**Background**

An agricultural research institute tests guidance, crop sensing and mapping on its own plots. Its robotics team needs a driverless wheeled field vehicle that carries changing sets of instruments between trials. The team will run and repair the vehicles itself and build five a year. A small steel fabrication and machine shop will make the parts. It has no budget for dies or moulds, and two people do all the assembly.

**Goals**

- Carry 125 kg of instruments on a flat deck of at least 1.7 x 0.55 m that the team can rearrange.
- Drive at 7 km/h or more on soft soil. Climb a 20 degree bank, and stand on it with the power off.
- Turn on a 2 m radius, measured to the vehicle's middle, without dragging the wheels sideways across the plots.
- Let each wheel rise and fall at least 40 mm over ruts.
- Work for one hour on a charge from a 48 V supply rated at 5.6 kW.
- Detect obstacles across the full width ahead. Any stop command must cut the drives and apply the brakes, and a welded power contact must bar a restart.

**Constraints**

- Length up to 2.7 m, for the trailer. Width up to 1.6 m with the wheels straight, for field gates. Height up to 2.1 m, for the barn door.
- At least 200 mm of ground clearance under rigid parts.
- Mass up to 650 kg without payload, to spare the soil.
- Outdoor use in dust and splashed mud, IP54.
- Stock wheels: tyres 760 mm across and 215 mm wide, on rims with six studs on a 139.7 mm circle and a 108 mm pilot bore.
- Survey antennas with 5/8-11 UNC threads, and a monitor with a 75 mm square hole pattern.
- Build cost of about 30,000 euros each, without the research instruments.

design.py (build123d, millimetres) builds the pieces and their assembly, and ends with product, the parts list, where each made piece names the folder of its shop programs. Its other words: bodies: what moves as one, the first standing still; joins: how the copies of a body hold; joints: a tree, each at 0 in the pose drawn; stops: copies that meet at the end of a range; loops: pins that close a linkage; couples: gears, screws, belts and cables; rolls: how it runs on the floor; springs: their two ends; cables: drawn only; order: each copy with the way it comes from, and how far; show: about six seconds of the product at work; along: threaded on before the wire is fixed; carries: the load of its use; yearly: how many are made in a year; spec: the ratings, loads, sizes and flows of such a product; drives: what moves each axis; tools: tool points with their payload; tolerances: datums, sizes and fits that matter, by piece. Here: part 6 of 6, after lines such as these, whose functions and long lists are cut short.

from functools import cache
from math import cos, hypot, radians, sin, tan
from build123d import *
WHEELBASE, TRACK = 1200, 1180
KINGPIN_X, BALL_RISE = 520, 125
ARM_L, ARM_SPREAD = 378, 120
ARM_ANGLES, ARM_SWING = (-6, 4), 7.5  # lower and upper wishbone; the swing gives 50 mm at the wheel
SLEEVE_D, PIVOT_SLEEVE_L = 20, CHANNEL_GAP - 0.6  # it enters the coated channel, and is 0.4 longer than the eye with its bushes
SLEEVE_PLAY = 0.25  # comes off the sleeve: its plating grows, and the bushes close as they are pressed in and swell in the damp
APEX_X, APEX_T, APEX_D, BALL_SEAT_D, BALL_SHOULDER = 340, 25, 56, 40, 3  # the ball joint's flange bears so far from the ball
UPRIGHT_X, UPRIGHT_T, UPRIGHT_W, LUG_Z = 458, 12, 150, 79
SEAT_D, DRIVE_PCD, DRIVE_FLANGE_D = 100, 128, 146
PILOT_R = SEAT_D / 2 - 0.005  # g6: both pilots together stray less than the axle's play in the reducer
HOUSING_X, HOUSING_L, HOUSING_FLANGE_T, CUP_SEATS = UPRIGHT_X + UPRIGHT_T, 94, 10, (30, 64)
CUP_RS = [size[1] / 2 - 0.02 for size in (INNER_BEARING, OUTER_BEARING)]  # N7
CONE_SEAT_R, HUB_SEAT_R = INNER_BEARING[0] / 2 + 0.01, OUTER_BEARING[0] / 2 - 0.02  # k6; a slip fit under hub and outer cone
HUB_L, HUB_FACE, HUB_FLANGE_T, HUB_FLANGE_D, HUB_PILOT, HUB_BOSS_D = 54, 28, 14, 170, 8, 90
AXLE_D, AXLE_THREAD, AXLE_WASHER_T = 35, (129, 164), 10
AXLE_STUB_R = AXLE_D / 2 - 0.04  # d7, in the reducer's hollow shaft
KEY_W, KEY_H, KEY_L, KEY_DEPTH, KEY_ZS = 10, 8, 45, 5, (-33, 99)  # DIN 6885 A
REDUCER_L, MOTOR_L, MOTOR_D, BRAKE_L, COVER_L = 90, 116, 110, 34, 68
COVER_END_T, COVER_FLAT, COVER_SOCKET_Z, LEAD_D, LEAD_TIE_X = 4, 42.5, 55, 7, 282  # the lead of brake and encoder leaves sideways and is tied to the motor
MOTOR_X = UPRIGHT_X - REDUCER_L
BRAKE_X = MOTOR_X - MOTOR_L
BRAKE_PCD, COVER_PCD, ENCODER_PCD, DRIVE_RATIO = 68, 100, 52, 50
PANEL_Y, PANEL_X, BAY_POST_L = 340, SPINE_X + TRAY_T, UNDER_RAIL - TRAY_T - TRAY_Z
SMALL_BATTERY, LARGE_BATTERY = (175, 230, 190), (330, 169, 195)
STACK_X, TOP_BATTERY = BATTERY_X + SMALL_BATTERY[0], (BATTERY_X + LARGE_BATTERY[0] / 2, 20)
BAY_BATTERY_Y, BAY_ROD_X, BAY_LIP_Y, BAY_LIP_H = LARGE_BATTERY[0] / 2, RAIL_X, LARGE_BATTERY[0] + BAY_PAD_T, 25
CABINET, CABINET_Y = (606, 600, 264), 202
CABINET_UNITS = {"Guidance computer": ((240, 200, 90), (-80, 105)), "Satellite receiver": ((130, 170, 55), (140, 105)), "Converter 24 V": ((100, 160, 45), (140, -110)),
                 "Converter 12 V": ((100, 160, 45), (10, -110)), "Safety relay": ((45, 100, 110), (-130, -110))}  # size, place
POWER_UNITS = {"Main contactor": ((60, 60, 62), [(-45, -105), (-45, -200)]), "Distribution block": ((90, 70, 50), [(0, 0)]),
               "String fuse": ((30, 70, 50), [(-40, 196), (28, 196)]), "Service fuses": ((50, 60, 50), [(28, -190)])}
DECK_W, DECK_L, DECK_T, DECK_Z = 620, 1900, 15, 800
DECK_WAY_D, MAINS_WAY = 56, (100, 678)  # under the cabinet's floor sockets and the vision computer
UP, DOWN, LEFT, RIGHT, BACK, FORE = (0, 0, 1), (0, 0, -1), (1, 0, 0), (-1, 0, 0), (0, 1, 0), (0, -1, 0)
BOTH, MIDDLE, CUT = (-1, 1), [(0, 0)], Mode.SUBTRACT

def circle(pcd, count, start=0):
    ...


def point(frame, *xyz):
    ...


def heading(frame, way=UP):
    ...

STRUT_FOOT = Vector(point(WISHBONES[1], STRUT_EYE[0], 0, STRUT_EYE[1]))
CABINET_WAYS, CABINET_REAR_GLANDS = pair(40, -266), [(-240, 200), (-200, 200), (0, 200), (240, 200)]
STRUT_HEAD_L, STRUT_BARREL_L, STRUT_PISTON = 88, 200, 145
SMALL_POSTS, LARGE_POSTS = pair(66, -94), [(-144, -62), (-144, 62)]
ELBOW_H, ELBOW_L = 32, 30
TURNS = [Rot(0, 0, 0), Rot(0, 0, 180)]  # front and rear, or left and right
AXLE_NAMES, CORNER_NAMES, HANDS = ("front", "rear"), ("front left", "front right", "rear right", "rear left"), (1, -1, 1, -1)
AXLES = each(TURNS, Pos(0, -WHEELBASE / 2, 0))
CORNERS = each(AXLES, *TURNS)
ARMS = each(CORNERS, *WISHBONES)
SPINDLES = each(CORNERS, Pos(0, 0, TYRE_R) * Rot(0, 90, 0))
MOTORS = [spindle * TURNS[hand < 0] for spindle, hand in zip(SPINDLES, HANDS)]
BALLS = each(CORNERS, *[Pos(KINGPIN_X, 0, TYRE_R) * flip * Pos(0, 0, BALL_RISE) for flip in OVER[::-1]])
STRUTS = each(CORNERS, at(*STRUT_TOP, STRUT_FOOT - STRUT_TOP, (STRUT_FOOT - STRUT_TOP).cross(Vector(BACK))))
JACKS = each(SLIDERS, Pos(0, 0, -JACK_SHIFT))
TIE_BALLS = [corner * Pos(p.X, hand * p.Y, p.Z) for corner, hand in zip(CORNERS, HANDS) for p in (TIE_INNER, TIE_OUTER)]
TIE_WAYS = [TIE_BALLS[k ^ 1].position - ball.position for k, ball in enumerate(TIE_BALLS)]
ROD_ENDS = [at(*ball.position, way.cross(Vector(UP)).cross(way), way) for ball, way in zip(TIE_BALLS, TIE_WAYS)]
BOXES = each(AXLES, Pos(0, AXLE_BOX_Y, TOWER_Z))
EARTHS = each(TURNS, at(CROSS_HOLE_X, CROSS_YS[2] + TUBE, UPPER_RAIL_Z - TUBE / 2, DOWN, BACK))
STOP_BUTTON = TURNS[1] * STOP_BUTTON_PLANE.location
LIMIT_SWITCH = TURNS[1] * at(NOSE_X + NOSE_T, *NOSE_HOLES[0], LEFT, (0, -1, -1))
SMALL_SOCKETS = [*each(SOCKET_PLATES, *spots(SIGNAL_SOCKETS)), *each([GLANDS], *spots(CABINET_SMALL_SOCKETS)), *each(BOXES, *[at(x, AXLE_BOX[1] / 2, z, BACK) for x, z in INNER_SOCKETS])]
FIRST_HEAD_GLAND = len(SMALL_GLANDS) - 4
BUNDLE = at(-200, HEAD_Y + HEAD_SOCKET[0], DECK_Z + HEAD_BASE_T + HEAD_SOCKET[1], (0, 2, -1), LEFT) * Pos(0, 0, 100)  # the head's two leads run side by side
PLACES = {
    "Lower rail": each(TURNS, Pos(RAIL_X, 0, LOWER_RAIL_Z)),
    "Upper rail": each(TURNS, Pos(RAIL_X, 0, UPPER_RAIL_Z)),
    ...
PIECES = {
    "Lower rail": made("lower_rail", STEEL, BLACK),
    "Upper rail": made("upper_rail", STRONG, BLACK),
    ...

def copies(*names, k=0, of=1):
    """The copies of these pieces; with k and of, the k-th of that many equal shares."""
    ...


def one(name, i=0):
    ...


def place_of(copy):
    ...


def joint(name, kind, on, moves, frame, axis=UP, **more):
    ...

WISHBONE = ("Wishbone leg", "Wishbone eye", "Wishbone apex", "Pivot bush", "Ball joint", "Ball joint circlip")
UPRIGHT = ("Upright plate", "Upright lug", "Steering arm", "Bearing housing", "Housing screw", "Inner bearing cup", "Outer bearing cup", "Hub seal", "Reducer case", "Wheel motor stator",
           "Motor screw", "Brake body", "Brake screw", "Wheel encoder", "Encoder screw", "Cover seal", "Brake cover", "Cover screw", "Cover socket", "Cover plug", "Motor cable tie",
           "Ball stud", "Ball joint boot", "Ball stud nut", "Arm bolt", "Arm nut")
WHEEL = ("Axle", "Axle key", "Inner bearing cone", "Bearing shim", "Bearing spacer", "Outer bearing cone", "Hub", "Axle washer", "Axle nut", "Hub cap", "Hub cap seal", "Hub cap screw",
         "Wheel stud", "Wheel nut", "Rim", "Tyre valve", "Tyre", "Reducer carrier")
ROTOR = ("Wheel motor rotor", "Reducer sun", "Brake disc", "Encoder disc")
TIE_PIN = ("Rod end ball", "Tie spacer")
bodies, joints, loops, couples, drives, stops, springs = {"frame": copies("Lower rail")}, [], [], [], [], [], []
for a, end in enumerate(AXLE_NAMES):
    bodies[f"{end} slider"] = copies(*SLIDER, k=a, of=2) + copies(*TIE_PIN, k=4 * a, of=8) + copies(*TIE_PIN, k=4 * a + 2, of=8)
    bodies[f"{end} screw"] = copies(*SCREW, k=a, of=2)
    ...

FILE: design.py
for k, corner in enumerate(CORNER_NAMES):
    lower, upper, upright, wheel, rotor, strut, rod, tie = (f"{corner} {link}" for link in ("lower wishbone", "upper wishbone", "upright", "wheel", "rotor", "strut", "strut rod", "tie rod"))
    bodies |= {lower: copies(*WISHBONE, k=2 * k, of=8),
               upper: copies(*WISHBONE, k=2 * k + 1, of=8) + copies("Strut tab", "Strut foot bolt", "Strut foot nut", k=k, of=4),
               upright: copies(*UPRIGHT, k=k, of=4) + copies(*TIE_PIN, k=2 * k + 1, of=8),
               wheel: copies(*WHEEL, k=k, of=4), rotor: copies(*ROTOR, k=k, of=4),
               strut: copies("Strut head", "Strut barrel", k=k, of=4), rod: copies("Strut rod", k=k, of=4),
               tie: copies("Tie rod", "Rod end", "Tie rod jam nut", k=k, of=4)}
    joints += [joint(f"{corner} suspension", "hinge", "frame", lower, ARMS[2 * k], FORE, range=[-ARM_SWING, ARM_SWING],
                     holds_by=copies("Strut barrel", "Strut rod", k=k, of=4)),  # the strut's gas carries the corner, 1.5 kN empty and 2.0 laden
               joint(f"{corner} upper pivot", "hinge", "frame", upper, ARMS[2 * k + 1], FORE),
               joint(f"{corner} kingpin", "ball", lower, upright, BALLS[2 * k], DOWN),
               joint(f"{corner} tie rod end", "ball", f"{AXLE_NAMES[k // 2]} slider", tie, TIE_BALLS[2 * k]),
               joint(f"{corner} strut eye", "hinge", "frame", strut, STRUTS[k], BACK),  # each eye turns on a sleeve of its own, which the bolt clamps
               joint(f"{corner} strut stroke", "slide", strut, rod, STRUTS[k] * Pos(0, 0, STRUT_PISTON)),
               joint(wheel, "hinge", upright, wheel, SPINDLES[k] * Pos(0, 0, KINGPIN_X)) | {"axis": LEFT},
               joint(rotor, "hinge", upright, rotor, SPINDLES[k] * Pos(0, 0, MOTOR_X)) | {"axis": LEFT}]
    stops += [{"joint": f"{corner} suspension", "at": s * ARM_SWING, "between": copies("Strut rod", "Strut barrel", k=k, of=4)} for s in BOTH]
    loops += [{"type": "ball", "between": [upper, upright], "at": point(BALLS[2 * k + 1], 0, 0, 0), "axis": UP},
              {"type": "ball", "between": [tie, upright], "at": point(TIE_BALLS[2 * k + 1], 0, 0, 0), "axis": UP},
              {"between": [rod, upper], "at": point(CORNERS[k], *STRUT_FOOT), "axis": BACK}]
    couples += [{"follows": rotor, "drive": wheel, "ratio": DRIVE_RATIO, "between": copies("Reducer sun", "Reducer carrier", k=k, of=4), "unit": True}]
    # 3.8 N m through 50:1 at 85% gives 160 N m, and the amplifier's limit of 80 A gives 440; 60 rpm gives 8.6 km/h.
    # The brake's 6 N m holds 300 at the wheel, of which a slope of 20 degrees asks 247, and stops it with 350, under the reducer's 450.
    drives += [{"joint": wheel, "by": copies("Wheel motor stator", "Wheel motor rotor", k=k, of=4), "rated": 160, "peak": 440, "speed": 360, "brake": True}]


# Joins; all welds are MIG fillets, TIG on sheet and on aluminium

def join(kind, first, second):
    return [[a, b, kind] for a in ([first] if isinstance(first, str) else first) for b in ([second] if isinstance(second, str) else second)]


def join_each(kind, host, *names):
    """Every copy of the host to its share of the named pieces."""
    count = len(PLACES[host])
    return [pairing for k in range(count) for pairing in join(kind, one(host, k), copies(*names, k=k, of=count))]


joins = [
    *join("weld", copies("Lower rail"), [c for i, c in enumerate(copies("Cross member")) if i % 4 < 3] + copies("Outrigger", "Jack seat")),
    *join("weld", copies("Upper rail"), copies("Cross member")[3::4] + copies("Saddle")),
    *join("weld", copies("Deck rail"), copies("Deck bearer", "Strut cheek")),
    *join("weld", copies("Outrigger"), copies("Bay floor", "Battery tray")),
    *join("weld", "Bay floor-1", copies("Bay panel")), *join_each("weld", "Bay panel", "Upper rail", "Deck rail", "Battery tray"),
    *join_each("weld", "Battery hoop", "Battery tray", "Deck rail"), *join("weld", copies("Mast socket", "Mast gusset"), "Battery tray-1"), *join_each("weld", "Mast socket", "Mast gusset"),
    *join_each("weld", "Tower gusset", "Tower tube"), *join_each("weld", "Bay post", "Battery tray", "Bay panel"),
    *join_each("weld", "Nose post", "Nose stay", "Nose cheek"), *join_each("weld", "Nose cover", "Nose cheek"),
    *join("weld", copies("Hood rib"), ["Nose cover-1", "Hood bar-1"]),
    *join_each("weld", "Wishbone leg", "Wishbone eye"), *join_each("weld", "Wishbone apex", "Wishbone leg"),
    *join_each("weld", "Upright plate", "Upright lug", "Steering arm"),
    *join_each("weld", "Axle box", "Axle box outer end", "Axle box inner end"), *join_each("weld", "Cabinet", "Cabinet front", "Cabinet back"),
    *join("weld", copies("Head side"), copies("Head base", "Head back", "Head roof")), *join_each("weld", "Snout", "Snout cheek"),
    *join("weld", "Head side-1", "Snout cheek-2"), *join("weld", "Head side-2", "Snout cheek-1"),
    *join_each("weld", "Guard sill", "Guard post", "Guard brace"), *join_each("weld", "Guard top", "Guard post", "Guard brace"),
    *join("weld", copies("Guard rail"), copies("Guard top", "Guard bridge")), *join_each("weld", "Beacon mast", "Beacon plate"),
    *join_each("press", "Axle box", "Box clinch nut"), *join_each("press", "Axle box outer end", "End clinch nut"), *join_each("press", "Cabinet", "Cabinet clinch nut"),
    *join_each("press", "Cabinet front", "Front clinch nut"), *join_each("press", "Gland plate", "Plate clinch nut"), *join("press", "Nose cover-1", copies("Nose clinch nut")[:6]), *join("press", "Nose cover-2", copies("Nose clinch nut")[6:]),
    *join("press", "Bay panel-1", copies("Panel clinch nut")[:4]), *join("press", "Bay panel-2", copies("Panel clinch nut")[4:]),
    *join_each("crimp", "Deck rail", "Deck rivet nut"), *[[member, nut, "crimp"] for member, nut in zip(copies("Cross member")[3::4], copies("Earth rivet nut"))],
    *[[one("Cross member", i), nut, "crimp"] for i, nut in zip((2, 0, 2, 0, 6, 4, 6, 4), copies("Case rivet nut"))],
    *join_each("press", "Wishbone apex", "Ball joint"), *join_each("snap", "Ball joint", "Ball joint circlip"), *join_each("snap", "Hood", "Hood plug"),
    *join_each("tie", "Wheel motor stator", "Motor cable tie"), *join_each("glue", "Head drum", "Drum pad"), *join_each("press", "Head side", "Head clinch nut"),
    *join_each("press", "Wishbone eye", "Pivot bush"), *join_each("press", "Bearing housing", "Inner bearing cup", "Outer bearing cup", "Hub seal"),
    *join_each("press", "Axle", "Inner bearing cone"), *join_each("press", "Hub", "Wheel stud"), *join_each("snap", "Nut carrier", "Guide ring"),
    *join_each("press", "Rim", "Tyre", "Tyre valve"),  # the air presses the beads onto their seats, and the valve snaps in
    *join_each("glue", "Wheel motor rotor", "Encoder disc"),  # a slip fit with a low-strength retaining compound
    *join_each("press", "Jack sleeve", "Magnet insert"),  # knurled and set hot
    *join_each("press", "Ball screw", "Steady bearing inner ring"),  # the journal comes ground to k5 and is drawn at 12
    *join_each("press", "Jack casing", "Bellows"),  # the cuffs are stretched on and banded
    *join_each("glue", "Shelf", "Shelf leaf"), *join_each("glue", "Axle box lid", "Axle box gasket"), *join_each("glue", "Cabinet lid", "Cabinet gasket"),
    *join_each("glue", "Bumper rail", "Sensing edge"), *join_each("glue", "Bay post", "Battery pad"), *join("glue", "Bay floor-1", copies("Bay pad")), *join_each("press", "Beacon mast", "Mast plug"),
    *join_each("glue", "Upper rail", "Rail pad"),
    *[[host, cover, "press"] for name, k in (("Post cover", 0), ("Side post cover", 2))
      for host, cover in zip(copies("Small battery") + [one("Large battery", k + i // 2) for i in range(4)], copies(name))],  # the boots are stretched over the posts
    *[pairing for k, strap in enumerate(copies("Lower strap", "Upper strap")) for pairing in join("glue", strap, copies("Strap pad", k=k, of=4))],
    *join("rests", ["Keyboard-1", "Mouse-1", "Projector-1"], "Shelf-1"), *join("rests", "Projector-1", "Cabinet lid-1"), *join("rests", "Laptop-1", "Radio modem case-1"),
]
for k, side in enumerate((0, 1, 1, 0)):
    joins += join("weld", copies("Pivot channel", k=k, of=4), [one("Lower rail", side), one("Upper rail", side)])
    joins += join("weld", copies("Tower tube", k=k, of=4), one("Deck rail", side))
    joins += join("weld", copies("Strut tab", k=k, of=4), one("Wishbone apex", 2 * k + 1))
    for i, saddle in enumerate(copies("Saddle", k=k // 2, of=2)[::HANDS[k]]):
        joins += join("weld", saddle, [one("Pivot channel", 2 * k + i), one("Tower tube", 2 * k + i)])


# Order of assembly. Each weldment is coated before anything is fitted to it, and clinch nuts are pressed in before welding

def bring(names, *moves, frame=Pos()):
    """One step; the moves lead from the place outward, in that frame."""
    names, moves = [names] if isinstance(names, str) else names, [Vector(heading(frame, move)) for move in moves]
    if len(moves) == 1:
        return {"put": names, "from": tuple(moves[0].normalized()), "travel": moves[0].length}
    return {"put": names, "path": [tuple(move) for move in moves]} if moves else {"put": names}


def fit(names, *moves):
    """Each copy comes along its own axes: a number is a travel along its z. Like copies that come the same way share a step."""
    moves, steps = [move if isinstance(move, tuple) else (0, 0, move) for move in moves], {}
    for copy in names:
        key = (copy.rpartition("-")[0], *[round(v, 2) for move in moves for v in heading(place_of(copy), move)])
        steps.setdefault(key, bring([], *moves, frame=place_of(copy)))["put"].append(copy)
    return list(steps.values())


def fit_unit(names, *moves):
    """The parts of one bought unit come together."""
    return fit(names[:1], *moves)[0] | {"put": names}


def aside(name, steps, *moves, frame=Pos()):
    return [{"group": name, "steps": steps}, bring(f"@{name}", *moves, frame=frame)]


def frame_steps():
    lower_members = [c for i, c in enumerate(copies("Cross member")) if i % 4 < 3]
    return [bring("Lower rail-1"), *fit(lower_members, 50), bring("Lower rail-2", (-50, 0, 0)), *fit(copies("Outrigger", "Jack seat", "Bay floor"), 60),
            *fit(copies("Pivot channel"), (60, 0, 0)), *fit(copies("Upper rail"), 60), *fit(copies("Cross member")[3::4], -60), *fit(copies("Saddle"), 40),
            *fit(copies("Bay panel"), 420), bring(copies("Tower tube"), (0, 0, 60)), *fit(copies("Tower gusset"), (60, 0, 0)), *fit(copies("Battery tray"), (520, 0, 0)),
            *aside("deck frame", [bring("Deck rail-1"), *fit(copies("Strut cheek"), -60), *fit(["Deck rail-2"], 60), *fit(copies("Deck bearer"), 60)], (0, 0, 80)),
            *fit(copies("Bay post", "Battery hoop", "Mast gusset", "Mast socket"), (500, 0, 0)), *fit(copies("Deck rivet nut", "Earth rivet nut", "Panel clinch nut"), 20),
            *fit(copies("Case rivet nut"), 20, (0, -500, 0))]


def jack_steps(a):
    def its(*names):
        return copies(*names, k=a, of=2)
    slider = [bring(its("Nut carrier")), *fit(its("Guide ring"), 30), fit_unit(its("Ball screw", "Ball nut"), -300), *fit(its("Ball nut screw"), 150)]
    return [bring(its("Jack casing")), *aside(f"slider {a + 1}", slider, (0, 0, 360), frame=JACKS[a]), *fit(its("Jack sleeve"), 230),
            *fit(its("Steering block", "Block screw", "Magnet insert", "Sensor magnet"), 60), *fit(its("Bellows"), 200), *fit(its("Jack end"), 70),
            *fit(its("Jack stud"), 400), *fit(its("Jack stud nut"), 40),
            fit_unit(its("Thrust bearing outer ring", "Thrust bearing inner ring"), 50), fit_unit(its("Steady bearing outer ring", "Steady bearing inner ring"), 50),
            *fit(its("Bearing nut", "Jack cap", "Jack key"), 50), fit_unit(its("Steering motor", "Steering motor output"), 50), *fit(its("Jack screw"), 210)]


def wishbone_steps(i):
    def its(*names):
        return copies(*names, k=i, of=8)
    weldment = [bring(its("Wishbone apex")), *fit(its("Wishbone leg"), (-40, 0, 0)), bring(its("Wishbone eye"), (-40, 0, 0), frame=ARMS[i]),
                *fit(copies("Strut tab", k=i // 2, of=4) if i % 2 else [], 40)]
    return [*weldment, *fit(its("Pivot bush", "Pivot sleeve"), 50), fit_unit(its("Ball joint", "Ball stud", "Ball joint boot"), -40), *fit(its("Ball joint circlip"), 20)]


def pivot_steps(i, *moves):
    """One wishbone goes into its two channels and is bolted."""
    corner = CORNERS[i // 2]
    return [*aside(f"wishbone {i + 1}", wishbone_steps(i), *moves, frame=corner),
            *[bring(bolt, (0, -80 * s, 0), (120, 0, 120), frame=corner) for bolt, s in zip(copies("Pivot bolt", k=i, of=8), BOTH)],
            *[bring(nut, (0, 18 * s, 0), (130, 0, 0), frame=corner) for nut, s in zip(copies("Pivot nut", k=i, of=8), BOTH)]]


def corner_steps(k):
    def its(*names):
        return copies(*names, k=k, of=4)
    inner_key, outer_key = its("Axle key")
    housing = [bring(its("Bearing housing")), *fit(its("Inner bearing cup", "Outer bearing cup"), 50)]
    axle = [bring(its("Axle")), *fit(its("Inner bearing cone"), -180), *fit([inner_key], 20)]
    hub = [bring(its("Hub")), *fit(its("Wheel stud"), 60)]
    return [bring(its("Upright plate")), bring(its("Upright lug"), (0, 0, -30)), bring(its("Steering arm"), (0, 0, 30)),
            *aside(f"housing {k + 1}", housing, (0, 0, 100), frame=SPINDLES[k]), *aside(f"axle {k + 1}", axle, (0, 0, -200), frame=SPINDLES[k]),
            fit_unit(its("Reducer case", "Reducer carrier", "Reducer sun"), -70), *fit(its("Housing screw"), 200), *fit(its("Bearing shim", "Bearing spacer", "Outer bearing cone"), 160),
            *fit([outer_key], 6, (100, 0, 0)), *fit(its("Hub seal"), -100),
            *aside(f"hub {k + 1}", hub, (0, 0, 100), frame=SPINDLES[k]), *fit(its("Axle washer", "Axle nut"), 50),
            fit_unit(its("Wheel motor stator", "Wheel motor rotor"), -50), *fit(its("Motor screw"), 190),
            fit_unit(its("Brake body", "Brake disc"), -60), *fit(its("Brake screw"), 60), fit_unit(its("Wheel encoder", "Encoder disc"), -30),
            *fit(its("Encoder screw", "Cover seal", "Brake cover", "Cover screw", "Cover socket", "Cover plug"), 80), bring(its("Motor cable tie")) | {"in_place": "tied"}]


def hanging_steps(k):
    def its(*names):
        return copies(*names, k=k, of=4)
    tie_rod = [bring(its("Tie rod"))]
    for i in (2 * k, 2 * k + 1):
        tie_rod += aside(f"rod end {i + 1}", [bring([one("Rod end", i), one("Rod end ball", i)]), *fit([one("Tie rod jam nut", i)], -40)], (-40, 0, 0), frame=ROD_ENDS[i])
    return [*pivot_steps(2 * k, (80, 0, 0)), *aside(f"upright {k + 1}", corner_steps(k), (0, 0, 32), (400, 0, 0), frame=CORNERS[k]), *pivot_steps(2 * k + 1, (0, 0, 36), (120, 0, 0)),
            *[bring(nut, (0, 0, lift), (0, 90, 0)) for nut, lift in zip(its("Ball stud nut"), (18, -18))],
            bring(its("Strut head", "Strut barrel", "Strut rod"), (100, 0, 100), frame=CORNERS[k]),
            *fit(its("Strut top bolt", "Strut top nut", "Strut foot bolt", "Strut foot nut"), 70), *fit(its("Tie spacer"), 30),
            *aside(f"tie rod {k + 1}", tie_rod, (0, 0, 4), tuple(TIE_WAYS[2 * k] * 1.2)), *fit(its("Tie bolt", "Arm bolt", "Arm nut"), 60)]


def numbered(name, numbers):
    return [one(name, i) for i in numbers]


def wall_fittings(b, large=(), small=(), glands=()):
    """Fans, sockets and glands of box b, the fans with their screws, the others each with its nut."""
    large, small = (2 * b, 2 * b + 1, *large), (2 * b, 2 * b + 1, *small)
    return [*fit(copies("Filter fan", "Vent screw, nylon patch", k=b, of=3) + numbered("Power socket", large) + numbered("Signal socket", small) + numbered("Signal gland", glands), 30),
            *fit(numbered("Large lock nut", large) + numbered("Small lock nut", (*small, *[len(SMALL_SOCKETS) + g for g in glands])), 12)]


def axle_box_steps(a):
    def its(*names):
        return copies(*names, k=a, of=2)
    plate = [bring(its("Amplifier plate")), *fit(its("Traction amplifier", "Steering amplifier", "Supply terminals", "Amplifier screw, thread lock", "Standoff", "Axle controller", "Board screw"), 100)]
    return [bring(its("Axle box")), *fit(its("Axle box outer end"), (0, -30, 0)), *fit(its("Axle box inner end"), (0, 30, 0)), *fit(its("Box clinch nut", "End clinch nut"), 12),
            *aside(f"amplifiers {a + 1}", plate, (0, 0, 200)),
            *fit(its("Socket plate", "Socket plate screw, thread lock", "Feed socket", "Release socket", "Release cap"), 30), *fit(its("Feed nut", "Release nut"), 12),
            *wall_fittings(a, large=[6 + a], small=(6 + 2 * a, 7 + 2 * a)),
            *aside(f"lid {a + 1}", [bring(its("Axle box lid")), *fit(its("Axle box gasket"), -40)], (0, 0, 40)), *fit(copies("Lid screw, thread lock", k=a, of=3), 40)]


def nose_steps(a):
    def its(*names):
        return copies(*names, k=a, of=2)
    steps = [bring(its("Nose cover")), *fit(its("Nose cheek", "Nose post", "Nose stay"), (0, 200, 0))]
    if a == 0:
        return [*steps, *fit(copies("Nose clinch nut")[:6], 20), bring(copies("Hood rib"), (0, -50, 30)), *fit(["Hood bar-1"], 80)]
    return [*steps, *fit(copies("Nose clinch nut")[6:], 20), fit_unit(copies("Emergency stop button", "Emergency stop head"), 60), *fit(["Emergency stop nut-1"], 50)]


def cabinet_steps():
    plate = [bring("Cabinet plate-1"), *fit(copies(*CABINET_UNITS, "Cabinet unit screw, nylon patch"), 130)]
    return [bring("Cabinet-1"), bring("Cabinet front-1", (0, -30, 0)), bring("Cabinet back-1", (0, 30, 0)), *fit(copies("Cabinet clinch nut", "Front clinch nut", "Floor socket", "Floor nut"), 20),
            *aside("cabinet plate", plate, (0, 0, 280)),
            *aside("gland plate", [bring("Gland plate-1"), *fit(copies("Plate clinch nut"), 12)], (0, -40, 0)),
            *fit(copies("Ethernet hub", "Gland plate screw, nylon patch"), 40), *wall_fittings(2, glands=range(FIRST_HEAD_GLAND))]


def head_steps():
    nuts = copies("Small lock nut")[len(SMALL_SOCKETS) + FIRST_HEAD_GLAND:]
    drum = [bring("Head drum-1"), *fit(copies("Drum pad", "Drum side screw, thread lock"), 20), fit_unit(copies("Dish antenna", "Dish bumper"), 60), *fit(["Antenna bolt-1"], 60)]
    return [bring("Head base-1"), *fit(copies("Head side"), 230), *fit(copies("Head clinch nut"), 12), *fit(["Head back-1"], 230),
            bring(copies("Snout cheek"), (0, -40, 0)), bring("Snout-1", (0, -140, 0)), *fit(["Head roof-1"], 30),
            bring("Camera-1", (0, 12, 4), (0, 180, 0), (0, 0, 200)), *fit(copies("Camera screw, thread lock", "Head gland", "Head screw, thread lock", "Head wing screw"), 30),
            *[bring(nuts[i:i + 2], (-60 * s, 0, 0), (0, 0, 60)) for i, s in zip((0, 2), BOTH)],
            *fit(copies("Head lamp"), 30), *[bring(nut, (-80 * s, 0, 0), (0, 0, 90)) for nut, s in zip(copies("Head lamp nut"), BOTH)],
            *fit(copies("Video socket"), 30), *[bring(nut, (-9 * s, 0, 0), (0, 120, 0), (0, 0, 170)) for nut, s in zip(copies("Video socket nut"), BOTH)],
            *aside("drum", drum, (0, 0, 40)), *fit(copies("Drum screw"), 130)]


def deck_steps():
    guard = [bring("Guard bridge-1"), *fit(copies("Guard rail", "Guard top", "Guard post"), -40), bring(copies("Guard brace"), (0, 0, -40)), *fit(copies("Guard sill"), -40),
             *fit(["Mast foot-3"] + copies("Flange screw, nylon patch")[:3], 40)]
    lid = [bring("Cabinet lid-1"), *fit(["Cabinet gasket-1"], -40), *fit(copies("Shelf", "Shelf screw"), 40), *fit(["Shelf leaf-1"], -40), *fit(copies("Leaf screw", "Monitor post", "Post bolt"), 60)]
    return [bring("Deck-1"), *aside("cabinet", cabinet_steps(), (0, 0, 40)), *aside("sensor head", head_steps(), (0, 0, 40)),
            *fit(copies("Deck post", "Interface box", "Terminal hub") + copies("Mast foot")[:2], 200), fit_unit(copies("Gyro box", "Gyro plug"), 200),
            *fit(copies("Vision computer"), 300), *fit(copies("Backing plate"), -40), *fit(copies("Deck bolt", "Foot bolt"), 40),
            *aside("guard", guard, (0, 0, 360)), *fit(copies("Guard bolt"), 60), *fit(copies("Guard nut")[:2], 15, (-60, 0, 0)), *fit(copies("Guard nut")[2:], 15, (60, 0, 0)),
            *aside("cabinet lid", lid, (0, 0, 60)), *fit(copies("Lid screw, thread lock", k=2, of=3), 20)]


def strap_steps(level, *moves):
    """The lower or the upper strap of both sides, each with its pads."""
    steps = []
    for k, turn in enumerate(TURNS, 2 * level):
        strap = copies("Lower strap", "Upper strap")[k]
        steps += aside(f"strap {k + 1}", [bring(strap), *fit(copies("Strap pad", k=k, of=4), 40)], *moves, frame=turn)
    return steps


order = frame_steps()
for a in range(2):
    order += [*fit(copies("Steering position sensor", "Sensor screw, thread lock", k=a, of=2), 30), *aside(f"jack {a + 1}", jack_steps(a), (0, 0, 20), (420, 0, 0), frame=AXLES[a])]
order += [*fit(copies("Jack foot screw, thread lock"), 60), *fit(copies("Battery charger", "Inverter"), (0, -480, 0)), *fit(copies("Case screw, thread lock"), 185, (0, -500, 0)),
          *fit(copies("Earth lug", "Earth screw, thread lock"), 22, (-120, 0, 0))]
for k in range(4):
    order += hanging_steps(k)
for a in range(2):
    order += [*aside(f"axle box {a + 1}", axle_box_steps(a), (0, -620, 0), frame=AXLES[a]), bring(copies("Box bolt", k=a, of=2), (0, 0, -55), (0, -500, 0), frame=AXLES[a]),
              *fit(copies("Signal plug")[2 * a:2 * a + 2], 180),
              *aside(f"nose {a + 1}", nose_steps(a), (0, -220, 0), frame=AXLES[a])]
power_plate = [bring("Power plate-1"), *fit(copies(*POWER_UNITS, "Power unit screw"), 70)]
order += [*fit(copies("Nose bolt", "Stay bolt"), 90), *fit(copies("Nose nut"), 20), *fit(copies("Grommet"), 20), *fit(copies("Battery pad"), (60, 0, 0)),
          *fit(copies("Bay pad"), (0, -40, 0), 450), *fit(copies("Rail pad"), (0, 40, 0), 300), *fit(["Large battery-1"], 450), *fit(["Large battery-2"], 450),
          *aside("power plate", power_plate, (0, 0, 260)), *fit(copies("Bay rod"), 440), *fit(copies("Clamp nut")[:2] + copies("Anchor nut")[:2], 90),
          *fit(copies("Power plug")[6:] + copies("Signal plug")[6:] + copies("Feed plug"), 20), *fit(copies("Small battery")[::2], (500, 0, 0)), *fit(copies("Small battery")[1::2], (320, 0, 0)),
          *strap_steps(0, (4, 0, 0), (0, 0, 95), (0, -40, 0), (520, 0, 0)),
          *fit(copies("Large battery")[2:], (480, 0, 0)), *strap_steps(1, (368, 0, 0), (0, -260, 0)), *fit(copies("Post cover", "Side post cover"), 40),
          *[step for i, s in enumerate(BOTH) for step in fit(copies("Strap screw, thread lock")[i::2], 200, (80 * s, 0, 0), 360)],
          *fit(copies("Clamp bar"), (0, -300, 0)), *fit(copies("Clamp rod"), 440), *fit(copies("Clamp nut")[2:] + copies("Anchor nut")[2:], 40),
          fit_unit(copies("Battery isolator", "Isolator key"), 100), *fit(copies("Isolator screw, nylon patch"), 90),
          *fit(copies("Radio stop receiver", "Radio modem case"), 80), *fit(copies("Hoop screw"), 40),
          *aside("deck", deck_steps(), (0, 0, 300)), *fit(copies("Deck screw"), 40), *fit(copies("Power plug")[:6] + copies("Signal plug")[4:6], 20),
          bring(copies("Floor plug"), (0, 0, -100), (0, -170, 0), (400, 0, 0)),
          *fit(copies("Radio mast", "Network mast", "Antenna mast", "Network antenna", "Radio antenna", "Antenna adaptor"), 110), *fit(copies("Mast set screw", "Satellite antenna"), 30),
          *aside("monitor", [bring(copies("Monitor", "Monitor screen")), bring("Monitor bracket-1", (40, 0, 0)), *fit(copies("Monitor screw"), 20)], (0, 0, 40)), *fit(["Bracket bolt, thread lock-1"], 40),
          *aside("beacon", [bring("Beacon mast-1"), *fit(["Beacon plate-1"], 20), fit_unit(copies("Beacon", "Beacon lens"), 20), *fit(copies("Flange screw, nylon patch")[3:], 30)], (0, 0, 220)),
          *fit(["Mast plug-1"], -30), *fit(copies("Mast bolt"), 60), *fit(copies("Mast nut", "Earthing link", "Limit switch", "Cheek screw, thread lock"), 40), *fit(copies("Nose cover screw, thread lock"), 15),
          *aside("bumper", [bring("Bumper rail-1"), bring("Sensing edge-1", (0, -40, 0)), *fit(copies("Bumper blade", "Clamp strip", "Strip screw, thread lock"), 40)], (0, -40, 0)),
          *[bring(one("Scanner cradle", a), (0, -40, 0), frame=turn) for a, turn in enumerate(TURNS)], *fit(copies("Blade screw, thread lock", "Cradle screw, thread lock"), 90),
          *[bring(copies("Laser scanner", "Scanner window", k=a, of=2), (0, -120, 0), frame=turn) for a, turn in enumerate(TURNS)],
          *fit(copies("Scanner screw, thread lock"), 30), bring("Hood-1", (0, -60, 60)), *fit(copies("Hood screw, thread lock", "Hood plug"), 20)]
for k in range(4):
    order += aside(f"wheel {k + 1}", [bring(one("Rim", k)), *fit([one("Tyre valve", k)], 50), *fit([one("Tyre", k)], 220)], (0, 0, 200), frame=SPINDLES[k])

order += [*fit(copies("Wheel nut", "Hub cap seal", "Hub cap"), 140), *fit(copies("Hub cap screw"), 10), *fit(copies("Keyboard", "Mouse", "Projector", "Laptop"), 40)]


# Cables

def cable(d, *corners, frame=Pos(), finish="black rubber", moving=None, rides=1):
    """A cable that rounds each corner as widely as its legs allow; its first points ride on the moving body."""
    corners = [Vector(point(frame, *corner)) for corner in corners]
    legs = [b - a for a, b in zip(corners, corners[1:])]
    room = [leg.length if i in (0, len(legs) - 1) else leg.length / 2 for i, leg in enumerate(legs)]
    ways = [leg.normalized() for leg in legs]
    through = [(corners[0], ways[0])]
    for i, corner in enumerate(corners[1:-1]):
        cut = min(room[i], room[i + 1], 7 * d)
        through += [(corner - ways[i] * cut, ways[i]), (corner + ways[i + 1] * cut, ways[i + 1])]
    through += [(corners[-1], ways[-1])]
    through = [(p, way) for i, (p, way) in enumerate(through) if i == len(through) - 1 or (through[i + 1][0] - p).length > 2]
    return {"d": d, "finish": finish, "through": [[moving if moving and i < rides else "frame", tuple(p), tuple(way)] for i, (p, way) in enumerate(through)]}


# Supply rails
#   48 V, 140 Ah, 136 A rated and 350 A peak: two strings of four lithium blocks in 35 mm2, a 200 A fuse each; then in 70 mm2 the isolator, two contactors in series
#     and the distribution block, all for 400 A. Each axle box (68 A, 175 A peak): a 175 A fuse, two leads of 35 mm2, two 200 A plugs and 200 A terminals.
#     From these terminals a red plus and a black minus lead go to each amplifier: 16 mm2 for traction, 4 mm2 for steering
#   48 V, ahead of the contactors: the service fuses feed the cabinet's converters (15 A), the inverter and the charger (25 A each).
#   230 V: the charger's inlet, and the inverter's outlet to the vision computer; each case has its own earth lead to the frame.
#   24 V, 12 A converter: axle controllers, four wheel brakes (1 A each), safety relay, contactor coils, scanners, radio stop, beacon, fans.
#   12 V, 16 A converter: guidance computer, monitor, satellite receiver, gyro, camera, hub, modem.   5 V, 1 A on each axle controller: encoders.
#   The leads between cabinet and spine part at two plugs under the cabinet, so that the deck lifts off for a change of the spine's batteries.
# Loads
#   Wheel motor (29 A, 80 A peak): its traction amplifier, 3 x 6 mm2 and the Hall sensors' cores in conduit, through the power plug on the box's side.
#   Wheel brake and encoder: the axle controller's brake output and encoder input, 8 cores along the motor and its conduit to the signal plug on the box's outer end.
#     The release socket there has two poles for each brake's coil: 24 V from outside frees a dead rover for pushing or towing.
#   Steering motor (10 A, 15 A peak), its brake and encoder: the steering amplifier, one hybrid cable with a power plug.   Steering position sensor: the axle controller's analogue input.
#   Axle controllers: CAN, 24 V and the stop loop's brake supply in one cable each from the cabinet. Of each box's two fans, one blows in and one out.
#   Scanner: its scans go through terminal hub and Ethernet hub to the guidance computer, its guard field contacts into the stop loop. The field is wider than the tyres.
#   Tail scanner: 24 V and its guard field contacts, through the tail button's lead.
#   Camera: through the interface box to the vision computer. Gyro: to the Ethernet hub. Modem: from the UHF antenna to the guidance computer, which passes corrections to the receiver.
#   Stop loop, two channels: tail button, limit switch, sensing edge, both scanners and radio stop in series into the safety relay. Each channel drops one contactor, and both
#     cut the brakes' supply. The selector on the isolator resets it through both mirror contacts, so a welded contactor bars the restart.
#   The limit switch waits for a rear bumper, which this rover doesn't carry.
RED, GREY, WHITE = "red rubber", "grey rubber", "white rubber"
POLE_COLOURS = {-1: "black rubber", 1: RED}
INNER_POLE, OUTER_POLE = (STACK_X + s * (SMALL_BATTERY[0] / 2 + SMALL_POSTS[1][0]) for s in BOTH)
TOP_POLE, BAY_POLE = TOP_BATTERY[0] + LARGE_POSTS[0][0] - 8, BAY_BATTERY_Y - LARGE_POSTS[0][0]
PLUG_Y, LEAD_Y = COVER_FLAT + ELBOW_H, (MOTOR_D + LEAD_D) / 2
WAY_Y, UNDER_WAY, OVER_WAY = CABINET_Y + CABINET_WAYS[0][1], DECK_Z - 60, DECK_Z + 10  # the ends of the floor plugs and sockets
COIL = [(x - 185, 530 + 0.8 * k, z + 925) for k, (x, z) in enumerate((2 * circle(250, 8, -67.5))[:1:-1])]  # the spare length of the camera's lead
cables = []
for k, h in enumerate(HANDS):  # both leads rise from the motor's middle in one free loop outside the wishbone, with slack for both locks and the full droop
    on_corner = dict(frame=CORNERS[k], moving=f"{CORNER_NAMES[k]} upright")
    in_cover = on_corner | {"frame": MOTORS[k] * Pos(0, 0, BRAKE_X)}
    # The conduit is 490 long: it bends on 4.5 diameters or more at full lock and droop
    cables += [cable(16, (332, -84 * h, 380), (332, -210 * h, 380), (360, -260 * h, 520), (300, -135 * h, 643), (208, -135 * h, 643), rides=2, **on_corner),
               cable(LEAD_D, (BRAKE_X - COVER_SOCKET_Z + ELBOW_L, -PLUG_Y * h, 380), (241, -PLUG_Y * h, 380), (262, -LEAD_Y * h, 380), (309, -LEAD_Y * h, 380), (314, -195 * h, 380),
                     (330, -153 * h, 630), (200, -275 * h, 660), (100, -275 * h, 660), (100, -215.4 * h, 660), rides=7, **on_corner),
               cable(5, (0, 10 - COVER_FLAT, -COVER_SOCKET_Z), (0, 6, -COVER_SOCKET_Z), finish=GREY, rides=2, **in_cover),
               cable(3, (0, 18, -COVER_SOCKET_Z), (0, 30, -COVER_SOCKET_Z), (0, 30, -BRAKE_L), finish=RED, rides=3, **in_cover)]
for a, box in enumerate(BOXES):
    sign = 1 - 2 * a
    for s in BOTH:
        cables += [cable(10, (138 * s, -160, 95), (75 * s, -155, 95), (75 * s, -155, 58), frame=box),
                   cable(8, (22 * s, -20, 85), (75 * s, -20, 85), (75 * s, -20, 58), frame=box, finish=POLE_COLOURS[s]),
                   cable(8, (-11 * s, -35 + 7 * s, 93), (-11 * s, -35 + 7 * s, 130), (95 * s, -35 + 7 * s, 130), (95 * s, -20, 58), frame=box, finish=POLE_COLOURS[-s]),
                   cable(5, (11 * s, -12, 93), (11 * s, -12, 135), (70 + 11 * s, 52, 135), (70 + 11 * s, 52, 43), frame=box, finish=POLE_COLOURS[s]),
                   cable(11, (22 * s, 190, 75), (22 * s, 160, 75), (11 * s, 60, 75), (11 * s, 10, 75), frame=box, finish=POLE_COLOURS[s]),
                   cable(11, (3 + 7 * s, 540, 52), (3 + 7 * s, 490, 52), (3 + 7 * s, 440, 135), (3 + 7 * s, 365, 135), (22 * s, 315, 75), (22 * s, 260, 75), frame=box, finish=POLE_COLOURS[s]),
                   cable(3, (-20 + 3 * s, -192, 80), (-20 + 3 * s, -170, 80), (96 * s, -170, 108), (96 * s, -192, 108), frame=box, finish=RED),
                   cable(5, (100 * s, -192, 112), (100 * s, -60, 112), (-75 + 20 * s, 43, 112), (-75 + 20 * s, 43, 20), frame=box, finish=GREY),
                   cable(4, (45 * s, -12, 58), (45 * s, 0, 100), (-33, 80 - 14 * s, 100), (-33, 80 - 14 * s, 20), frame=box, finish=GREY)]
    cables += [cable(3, (-132, 110, 78), (-117, 110, 78), (-117, 125, 20), frame=box, finish=RED),
               cable(3, (132, 110, 78), (110, 110, 78), (60, 112, 65), (-110, 127, 65), (-117, 127, 20), frame=box, finish=RED),
               cable(4, (40, 135, 43), (40, 135, 100), (-33, 125, 100), (-33, 125, 20), frame=box, finish=GREY),
               cable(7, (95, 190, 80), (95, 138, 80), (95, 138, 43), frame=box),
               cable(4, (50, 190, 120), (50, 160, 120), (-100, 147, 100), (-100, 147, 20), frame=box, finish=GREY),
               cable(7, (-55, 147, 20), (-50, 147, 120), (-50, 190, 120), frame=box),
               # to the plugs on the box's inner end: steering motor, steering sensor and cabinet
               cable(7, (295, 186, -118), (295, 186, -40), (230, 217, 25), (95, 217, 25), (95, 300, 25), (95, 300, 80), (95, 260, 80), frame=box),
               cable(4, (50, 175, -221), (50, 120, -221), (50, 120, -26), (50, 224, -26), (50, 224, 45), (40, 285, 60), (50, 285, 120), (50, 238.4, 120), frame=box, finish=GREY),
               cable(7, point(box, -50, 238.4, 120), point(box, -50, 300, 120), (-40 * sign, WAY_Y - 4 * sign, 690), (-40 * sign, WAY_Y - 4 * sign, UNDER_WAY)),
               cable(7, (-40 * sign - 4, WAY_Y, OVER_WAY), (-40 * sign - 4, WAY_Y, 960 + 15 * a), (-138 + 14 * a, 60, 960 + 15 * a), (-138 + 14 * a, 60, 918)),
               cable(4, (24, 0, 3.2), (60, 0, 3.2), (60, 0, 40), frame=EARTHS[a], finish="#9bb52c plastic")]
for side in TURNS:
    cables += [cable(10, (STACK_X - 13.5, -94, 542), (STACK_X + 13.5, -94, 542), frame=side, finish=RED)]
cables += [
    # the string of small batteries, from minus to plus; a battery's second post is its minus
    cable(10, (25, -35, 600), (25, -130, 600), (400, -130, 600), (OUTER_POLE, -94, 600), (OUTER_POLE, -94, 549)),
    cable(10, (INNER_POLE, -94, 549), (INNER_POLE, -94, 583), (72, -94, 583), (60, -20, 600), (60, 130, 600), (-400, 130, 600), (-OUTER_POLE, 94, 600), (-OUTER_POLE, 94, 549), finish=RED),
    cable(10, (-INNER_POLE, 94, 549), (-INNER_POLE, 94, 583), (-40, 94, 583), (-40, 161, 583), finish=RED),
    # the string of large batteries; a battery's first post is its minus
    cable(10, (12, -20, 614), (12, -20, 722), (85, -42, 722), (TOP_POLE, -42, 722)),
    cable(10, (TOP_POLE, 82, 722), (60, 82, 722), (-62, 230, 740), (-62, BAY_POLE, 740), (-62, BAY_POLE, 541), finish=RED),
    cable(10, (62, BAY_POLE, 541), (70, BAY_POLE, 700), (70, -BAY_POLE, 700), (62, -BAY_POLE, 541), finish=RED),
    cable(10, (-62, -BAY_POLE, 541), (-70, -BAY_POLE, 700), (-70, -60, 700), (-62, 42, 722), (-TOP_POLE, 42, 722), finish=RED),
    cable(10, (-TOP_POLE, -82, 722), (-72, -82, 722), (-45, -20, 735), (-22, 60, 722), (25, 175, 722), (25, 175, 614), finish=RED),
    # behind both fuses to isolator, contactors and distribution block
    cable(10, (28, 208, 614), (28, 208, 650), (-40, 208, 650), (-40, 208, 614), finish=RED),
    cable(14, (-45, 185, 614), (-45, 185, 666), (-62, 60, 660), (-62, -230, 645), (-PANEL_X, -230, 625), finish=RED),
    cable(14, (-PANEL_X, -280, 600), (-35, -280, 600), (-35, -230, 600), finish=RED),
    cable(14, (-35, -170, 600), (-35, -135, 600), finish=RED), cable(14, (-35, -75, 600), (-35, -35, 600), finish=RED),
    # service fuses: feed, return, charger and inverter
    cable(6, (-15, -210, 590), (3, -210, 590), finish=RED), cable(6, (12, -35, 582), (12, -160, 582)),
    cable(8, (-25, -540, 470), (-25, -540, 500), (-25, -352, 500), (-25, -352, 578), (15, -270, 578), (15, -220, 578)),
    cable(8, (25, 540, 470), (25, 540, 500), (25, 352, 500), (25, 352, 578), (52, 260, 578), (52, -60, 578), (45, -110, 578), (45, -160, 578)),
    # to the floor plugs: supply, each contactor's coil and mirror contact, and reset
    cable(7, (40, -190, 614), (40, -190, 705), (40, WAY_Y - 4, 705), (40, WAY_Y - 4, UNDER_WAY), finish=RED),
    cable(4, (-35, -95, 626), (-35, -95, 650), (-35, WAY_Y + 2, 690), (-35, WAY_Y + 2, UNDER_WAY), finish=GREY),
    cable(4, (-28, -190, 626), (-28, -190, 660), (-33, WAY_Y - 3, 680), (-33, WAY_Y - 3, UNDER_WAY), finish=GREY),
    cable(4, (-PANEL_X, -219, 625), (-85, -219, 625), (-85, -130, 670), (-46, WAY_Y + 1, 680), (-46, WAY_Y + 1, UNDER_WAY), finish=GREY),
    # in the cabinet
    cable(7, (44, WAY_Y, OVER_WAY), (44, WAY_Y, 900), (140, 25, 900), (140, 25, 853), finish=RED),
    cable(7, (-36, WAY_Y, OVER_WAY), (-36, WAY_Y, 945), (-120, 98, 945), (-120, 98, 918), finish=GREY),
    cable(5, (-130, 130, 918), (-130, 130, 950), (-100, 220, 950), (-100, 220, 898), finish=GREY), cable(5, (25, -100, 887), (25, 207, 887), finish=GREY),
    cable(5, (90, 60, 835), (60, 60, 835), finish=RED), cable(5, (10, 172, 835), (10, 207, 835), finish=RED), cable(5, (40, 300, 835), (75, 300, 835), finish=GREY),
    cable(5, (140, 160, 853), (140, 160, 890), (-60, 125, 890), (-107.5, 125, 890), finish=RED),
    cable(6, (-232, -90, 892), (-232, 70, 892), (-152.5, 70, 892)), cable(6, (-176, -90, 921), (-176, 220, 930), (-176, 220, 898)),
    cable(5, (-130, -90, 869), (-130, 42, 869), finish=GREY), cable(5, (172, -90, 925), (172, 240, 925), (172, 240, 863)),
    cable(3, (-287, 368, 948), (-250, 368, 948), (-250, 120, 900), (-152.5, 120, 900), finish=RED), cable(3, (287, 368, 948), (245, 368, 948), (245, 120, 835), (190, 120, 835), finish=RED),
    # on the deck
    cable(16, (-232, -160, 892), (-232, -270, 885), (-385, -270, 770), (-378, -120, 800)),
    cable(20, (-176, -160, 921), (-176, -225, 915), (-60, -250, 850), (-90, -372, 812), (-270, -372, 812), (-270, -200, 814), (-25, -190, 814), (-25, -385, 822)),
    cable(8, (-125, -835, 988), (-140, -835, 988), point(BUNDLE, 0, 0, -100), point(BUNDLE, 0, 0, 150), (-190, -470, 880), (-185, -463, 965), (-115, -463, 965), (-115, -463, 902)),
    cable(8, (-125, -795, 988), (-180, -795, 988), point(BUNDLE, 8, 0, -25), point(BUNDLE, 8, 0, 150), (-150, -612, 870), finish=GREY),
    cable(5, (-115, -435, 902), (-115, -435, 950), (-50, -470, 930), (-50, -542, 900)),
    cable(5, (-115, -407, 902), (-115, -407, 940), (20, -220, 880), (20, -128, 885)),
    cable(5, (0, -968, 925), (0, -900, 948), (-60, -795, 988), (-125, -795, 988), finish=GREY),
    *[cable(3, (62 * s, -963, 874), (40 * s, -963, 874), (10 * s, -935, 905), (6 * s, -966, 919), finish=GREY) for s in BOTH],
    cable(3, (-113, -860, 971), (-50, -860, 965), (-12, -920, 945), (-12, -968, 925), finish=RED),
    cable(3, (113, -770, 971), (50, -770, 965), (12, -920, 945), (12, -968, 925), finish=RED),
    cable(5, (15, -542, 840), (15, -490, 840), (60, -420, 806), (70, -250, 806), (228, -185, 867), (228, -10, 867), (45, 0, 885), (45, 25, 853)),
    cable(5, (-58, -815, 1056), (-58, -815, 1020), (50, -795, 988), (190, -795, 988), (200, -600, 810), (200, -330, 810), (172, -230, 925), (172, -138.4, 925)),
    cable(5, (-130, -138.4, 869), (-130, -170, 869), (90, -170, 840), (90, -600, 805), (290, -700, 815), (290, -815, 815), finish=GREY),
    cable(5, (282, -815, 815), (282, -706, 815), (82, -606, 805), (82, -260, 832), (80, -165, 880), (80, -128, 880), finish=GREY),
    cable(6, (30, -542, 860), (30, -480, 860), (190, -400, 830), (230, -190, 804), (307, -170, 804), (307, 490, 804), (307, 530, 804), *COIL, (-50, 545, 860), (-50, 585, 860)),
    cable(6, (290, -945, 815), (290, -1000, 815), (200, -960, 740), (180, -960, 640), (180, -1100, 600), (77.5, -1110, 612), finish=WHITE),
    cable(4, (280, -945, 812), (280, -975, 812), (170, -945, 740), (165, -1000, 480), (130, -1150, 387), (130, -1272, 387)),
    cable(5, (60, 615, 1534), (75, 600, 1350), (50, 560, 1200), (0, 548, 1060), (0, 548, 1000), (0, 440, 1000), (140, 370, 960), (140, 370, 863)),
    cable(7, (-290, 396, 1330), (-290, 470, 1330), (-240, 556, 1120), (-240, 556, 1060), (-240, 556, 1000), (-240, 450, 1000), (-180, 395, 960), (-180, 395, 898)),
    cable(6, (-200, 585, 1000), (-200, 460, 1000), (-140, 395, 960), (-140, 395, 898), finish=GREY),
    cable(4, (-412.5, 100, 1089), (-330, 60, 1085), (-200, -125, 1072), (100, -190, 920), (100, -128, 895)),
    cable(6, (-158, 36, 1167), (-230, 60, 1167), (-215, 0, 1110), (-170, -40, 1080), (0, -125, 1078), (60, -230, 930), (60, -128, 895), finish=WHITE),
    cable(5, (284, -446, 1000), (284, -446, 930), (298, -410, 880), (298, -300, 860), (228, -200, 927), (228, 190, 927), (20, 215, 945), (20, 215, 898)),
    cable(5, (262, -356, 1570), (262, -356, 920), (262, -280, 920), (380, -280, 920), (380, -215, 920)),
    cable(5, (348, -190, 890), (221, -190, 897), (221, 195, 897), (90, 195, 890), (62, 230, 880), (40, 230, 880)),
    cable(5, (348, -160, 850), (185, -170, 869), (185, -30, 869), (30, -20, 835), (30, 12, 835), finish=GREY),
    # mains to the vision computer, stop loop, beacon and earthing strap
    cable(7, (-15, 885, 410), (-15, 925, 410), (-30, 915, 690), (40, 850, 745), (*MAINS_WAY, 745), (*MAINS_WAY, 824)),
    cable(5, point(STOP_BUTTON, 0, 0, -45), point(STOP_BUTTON, 0, 0, -85), (0, 850, 726), (0, 340, 726), (-25, 260, 700), (-40, WAY_Y + 5, 700), (-40, WAY_Y + 5, UNDER_WAY), finish=GREY),
    cable(5, point(LIMIT_SWITCH, -20, 30, 18), point(LIMIT_SWITCH, -70, 30, 18), (-170, 880, 580), (-60, 880, 580), point(STOP_BUTTON, 60, 0, -36), point(STOP_BUTTON, 7.5, 0, -36)),
    cable(5, (77.5, 1106, 612), (180, 1096, 600), (170, 880, 580), (60, 880, 580), point(STOP_BUTTON, -60, 0, -36), point(STOP_BUTTON, -7.5, 0, -36), finish=WHITE),
    cable(5, (622.5, 165, 1686), (621.5, 165, 1500), (621.5, 165, 265), (621.5, 120, 265), (622, 142, 830), (330, 142, 850), (325, 545, 990),
          (240, 545, 1000), (240, 420, 1000), (175, 150, 1000), (175, 150, 853)),
    cable(6, (-159, -1035, 375), (-163, -1030, 250), (-60, -900, 4), (-160, -870, 4), finish=GREY),
]

product = {
    "name": "Agricultural research rover, four-wheel drive and steering",
    "yearly": 5,
    "pieces": PIECES,
    "bodies": bodies,
    "joins": joins,
    "joints": joints,
    "stops": stops,
    "loops": loops,
    "couples": couples,
    "springs": springs,
    "drives": drives,
    "rolls": {"along": FORE, "wheels": [[f"{corner} wheel", one("Tyre", k)] for k, corner in enumerate(CORNER_NAMES)]},
    "tools": [{"on": "Deck-1", "at": [0, -300, DECK_Z], "payload_kg": 125}],
    "carries": [{"on": ["Deck-1"], "newtons": 1250}],
    "cables": cables,
    "order": order,
    "show": [{"move": {"roll": 700}, "seconds": 1.2},
             {"move": {"front steering": 50, "rear steering": -50}, "seconds": 0.9},
             {"move": {"front steering": -50, "rear steering": -50}, "seconds": 1.7},
             {"move": {"front steering": 0, "rear steering": 0}, "seconds": 0.9},
             {"move": {"front right suspension": 7, "roll": 1000}, "seconds": 0.5},
             {"move": {"front right suspension": 0, "rear right suspension": 7, "roll": 1000 + WHEELBASE}, "seconds": 1},
             {"move": {"rear right suspension": 0, "roll": 1300 + WHEELBASE}, "seconds": 0.5}],
    # The bands count from the sizes as drawn, which makes the cup seats N7, the pilot g6 and the cone seat k6
    "tolerances": {"Bearing housing": {"general": "ISO 2768-mK", "features": [{"at": (PILOT_R, 0, -2), "size": "h6"},
                                                                              *[{"at": (r, 0, z), "size": "H7"} for r, z in zip(CUP_RS, (CUP_SEATS[0] - 8, CUP_SEATS[1] + 8))]]},
                   "Upright plate": {"general": "ISO 2768-mK", "features": [{"at": (SEAT_D / 2, 0, UPRIGHT_T / 2), "size": "H7"}]},
                   "Wishbone apex": {"general": "ISO 2768-mK", "features": [{"at": (ARM_L - APEX_X, BALL_SEAT_D / 2, 5), "size": "H7"}]},
                   "Pivot sleeve": {"general": "ISO 2768-mK", "features": [{"at": ((SLEEVE_D - SLEEVE_PLAY) / 2, 0, PIVOT_SLEEVE_L / 2), "size": "h9"}]},
                   "Axle": {"general": "ISO 2768-mK", "features": [{"at": (-CONE_SEAT_R, 0, 10), "size": "h6"}, *[{"at": (-r, 0, z), "size": "h7"} for r, z in zip((AXLE_STUB_R, HUB_SEAT_R), KEY_ZS)]]},
                   "Hub": {"general": "ISO 2768-mK", "features": [{"at": (-AXLE_D / 2, 0, HUB_L / 2), "size": "H7"}]}},
    "spec": {"grams": 650000, "volts": 48, "watts": 5600, "run_hours": 1, "ip": 54, "use": "vehicle, outdoor"},
}
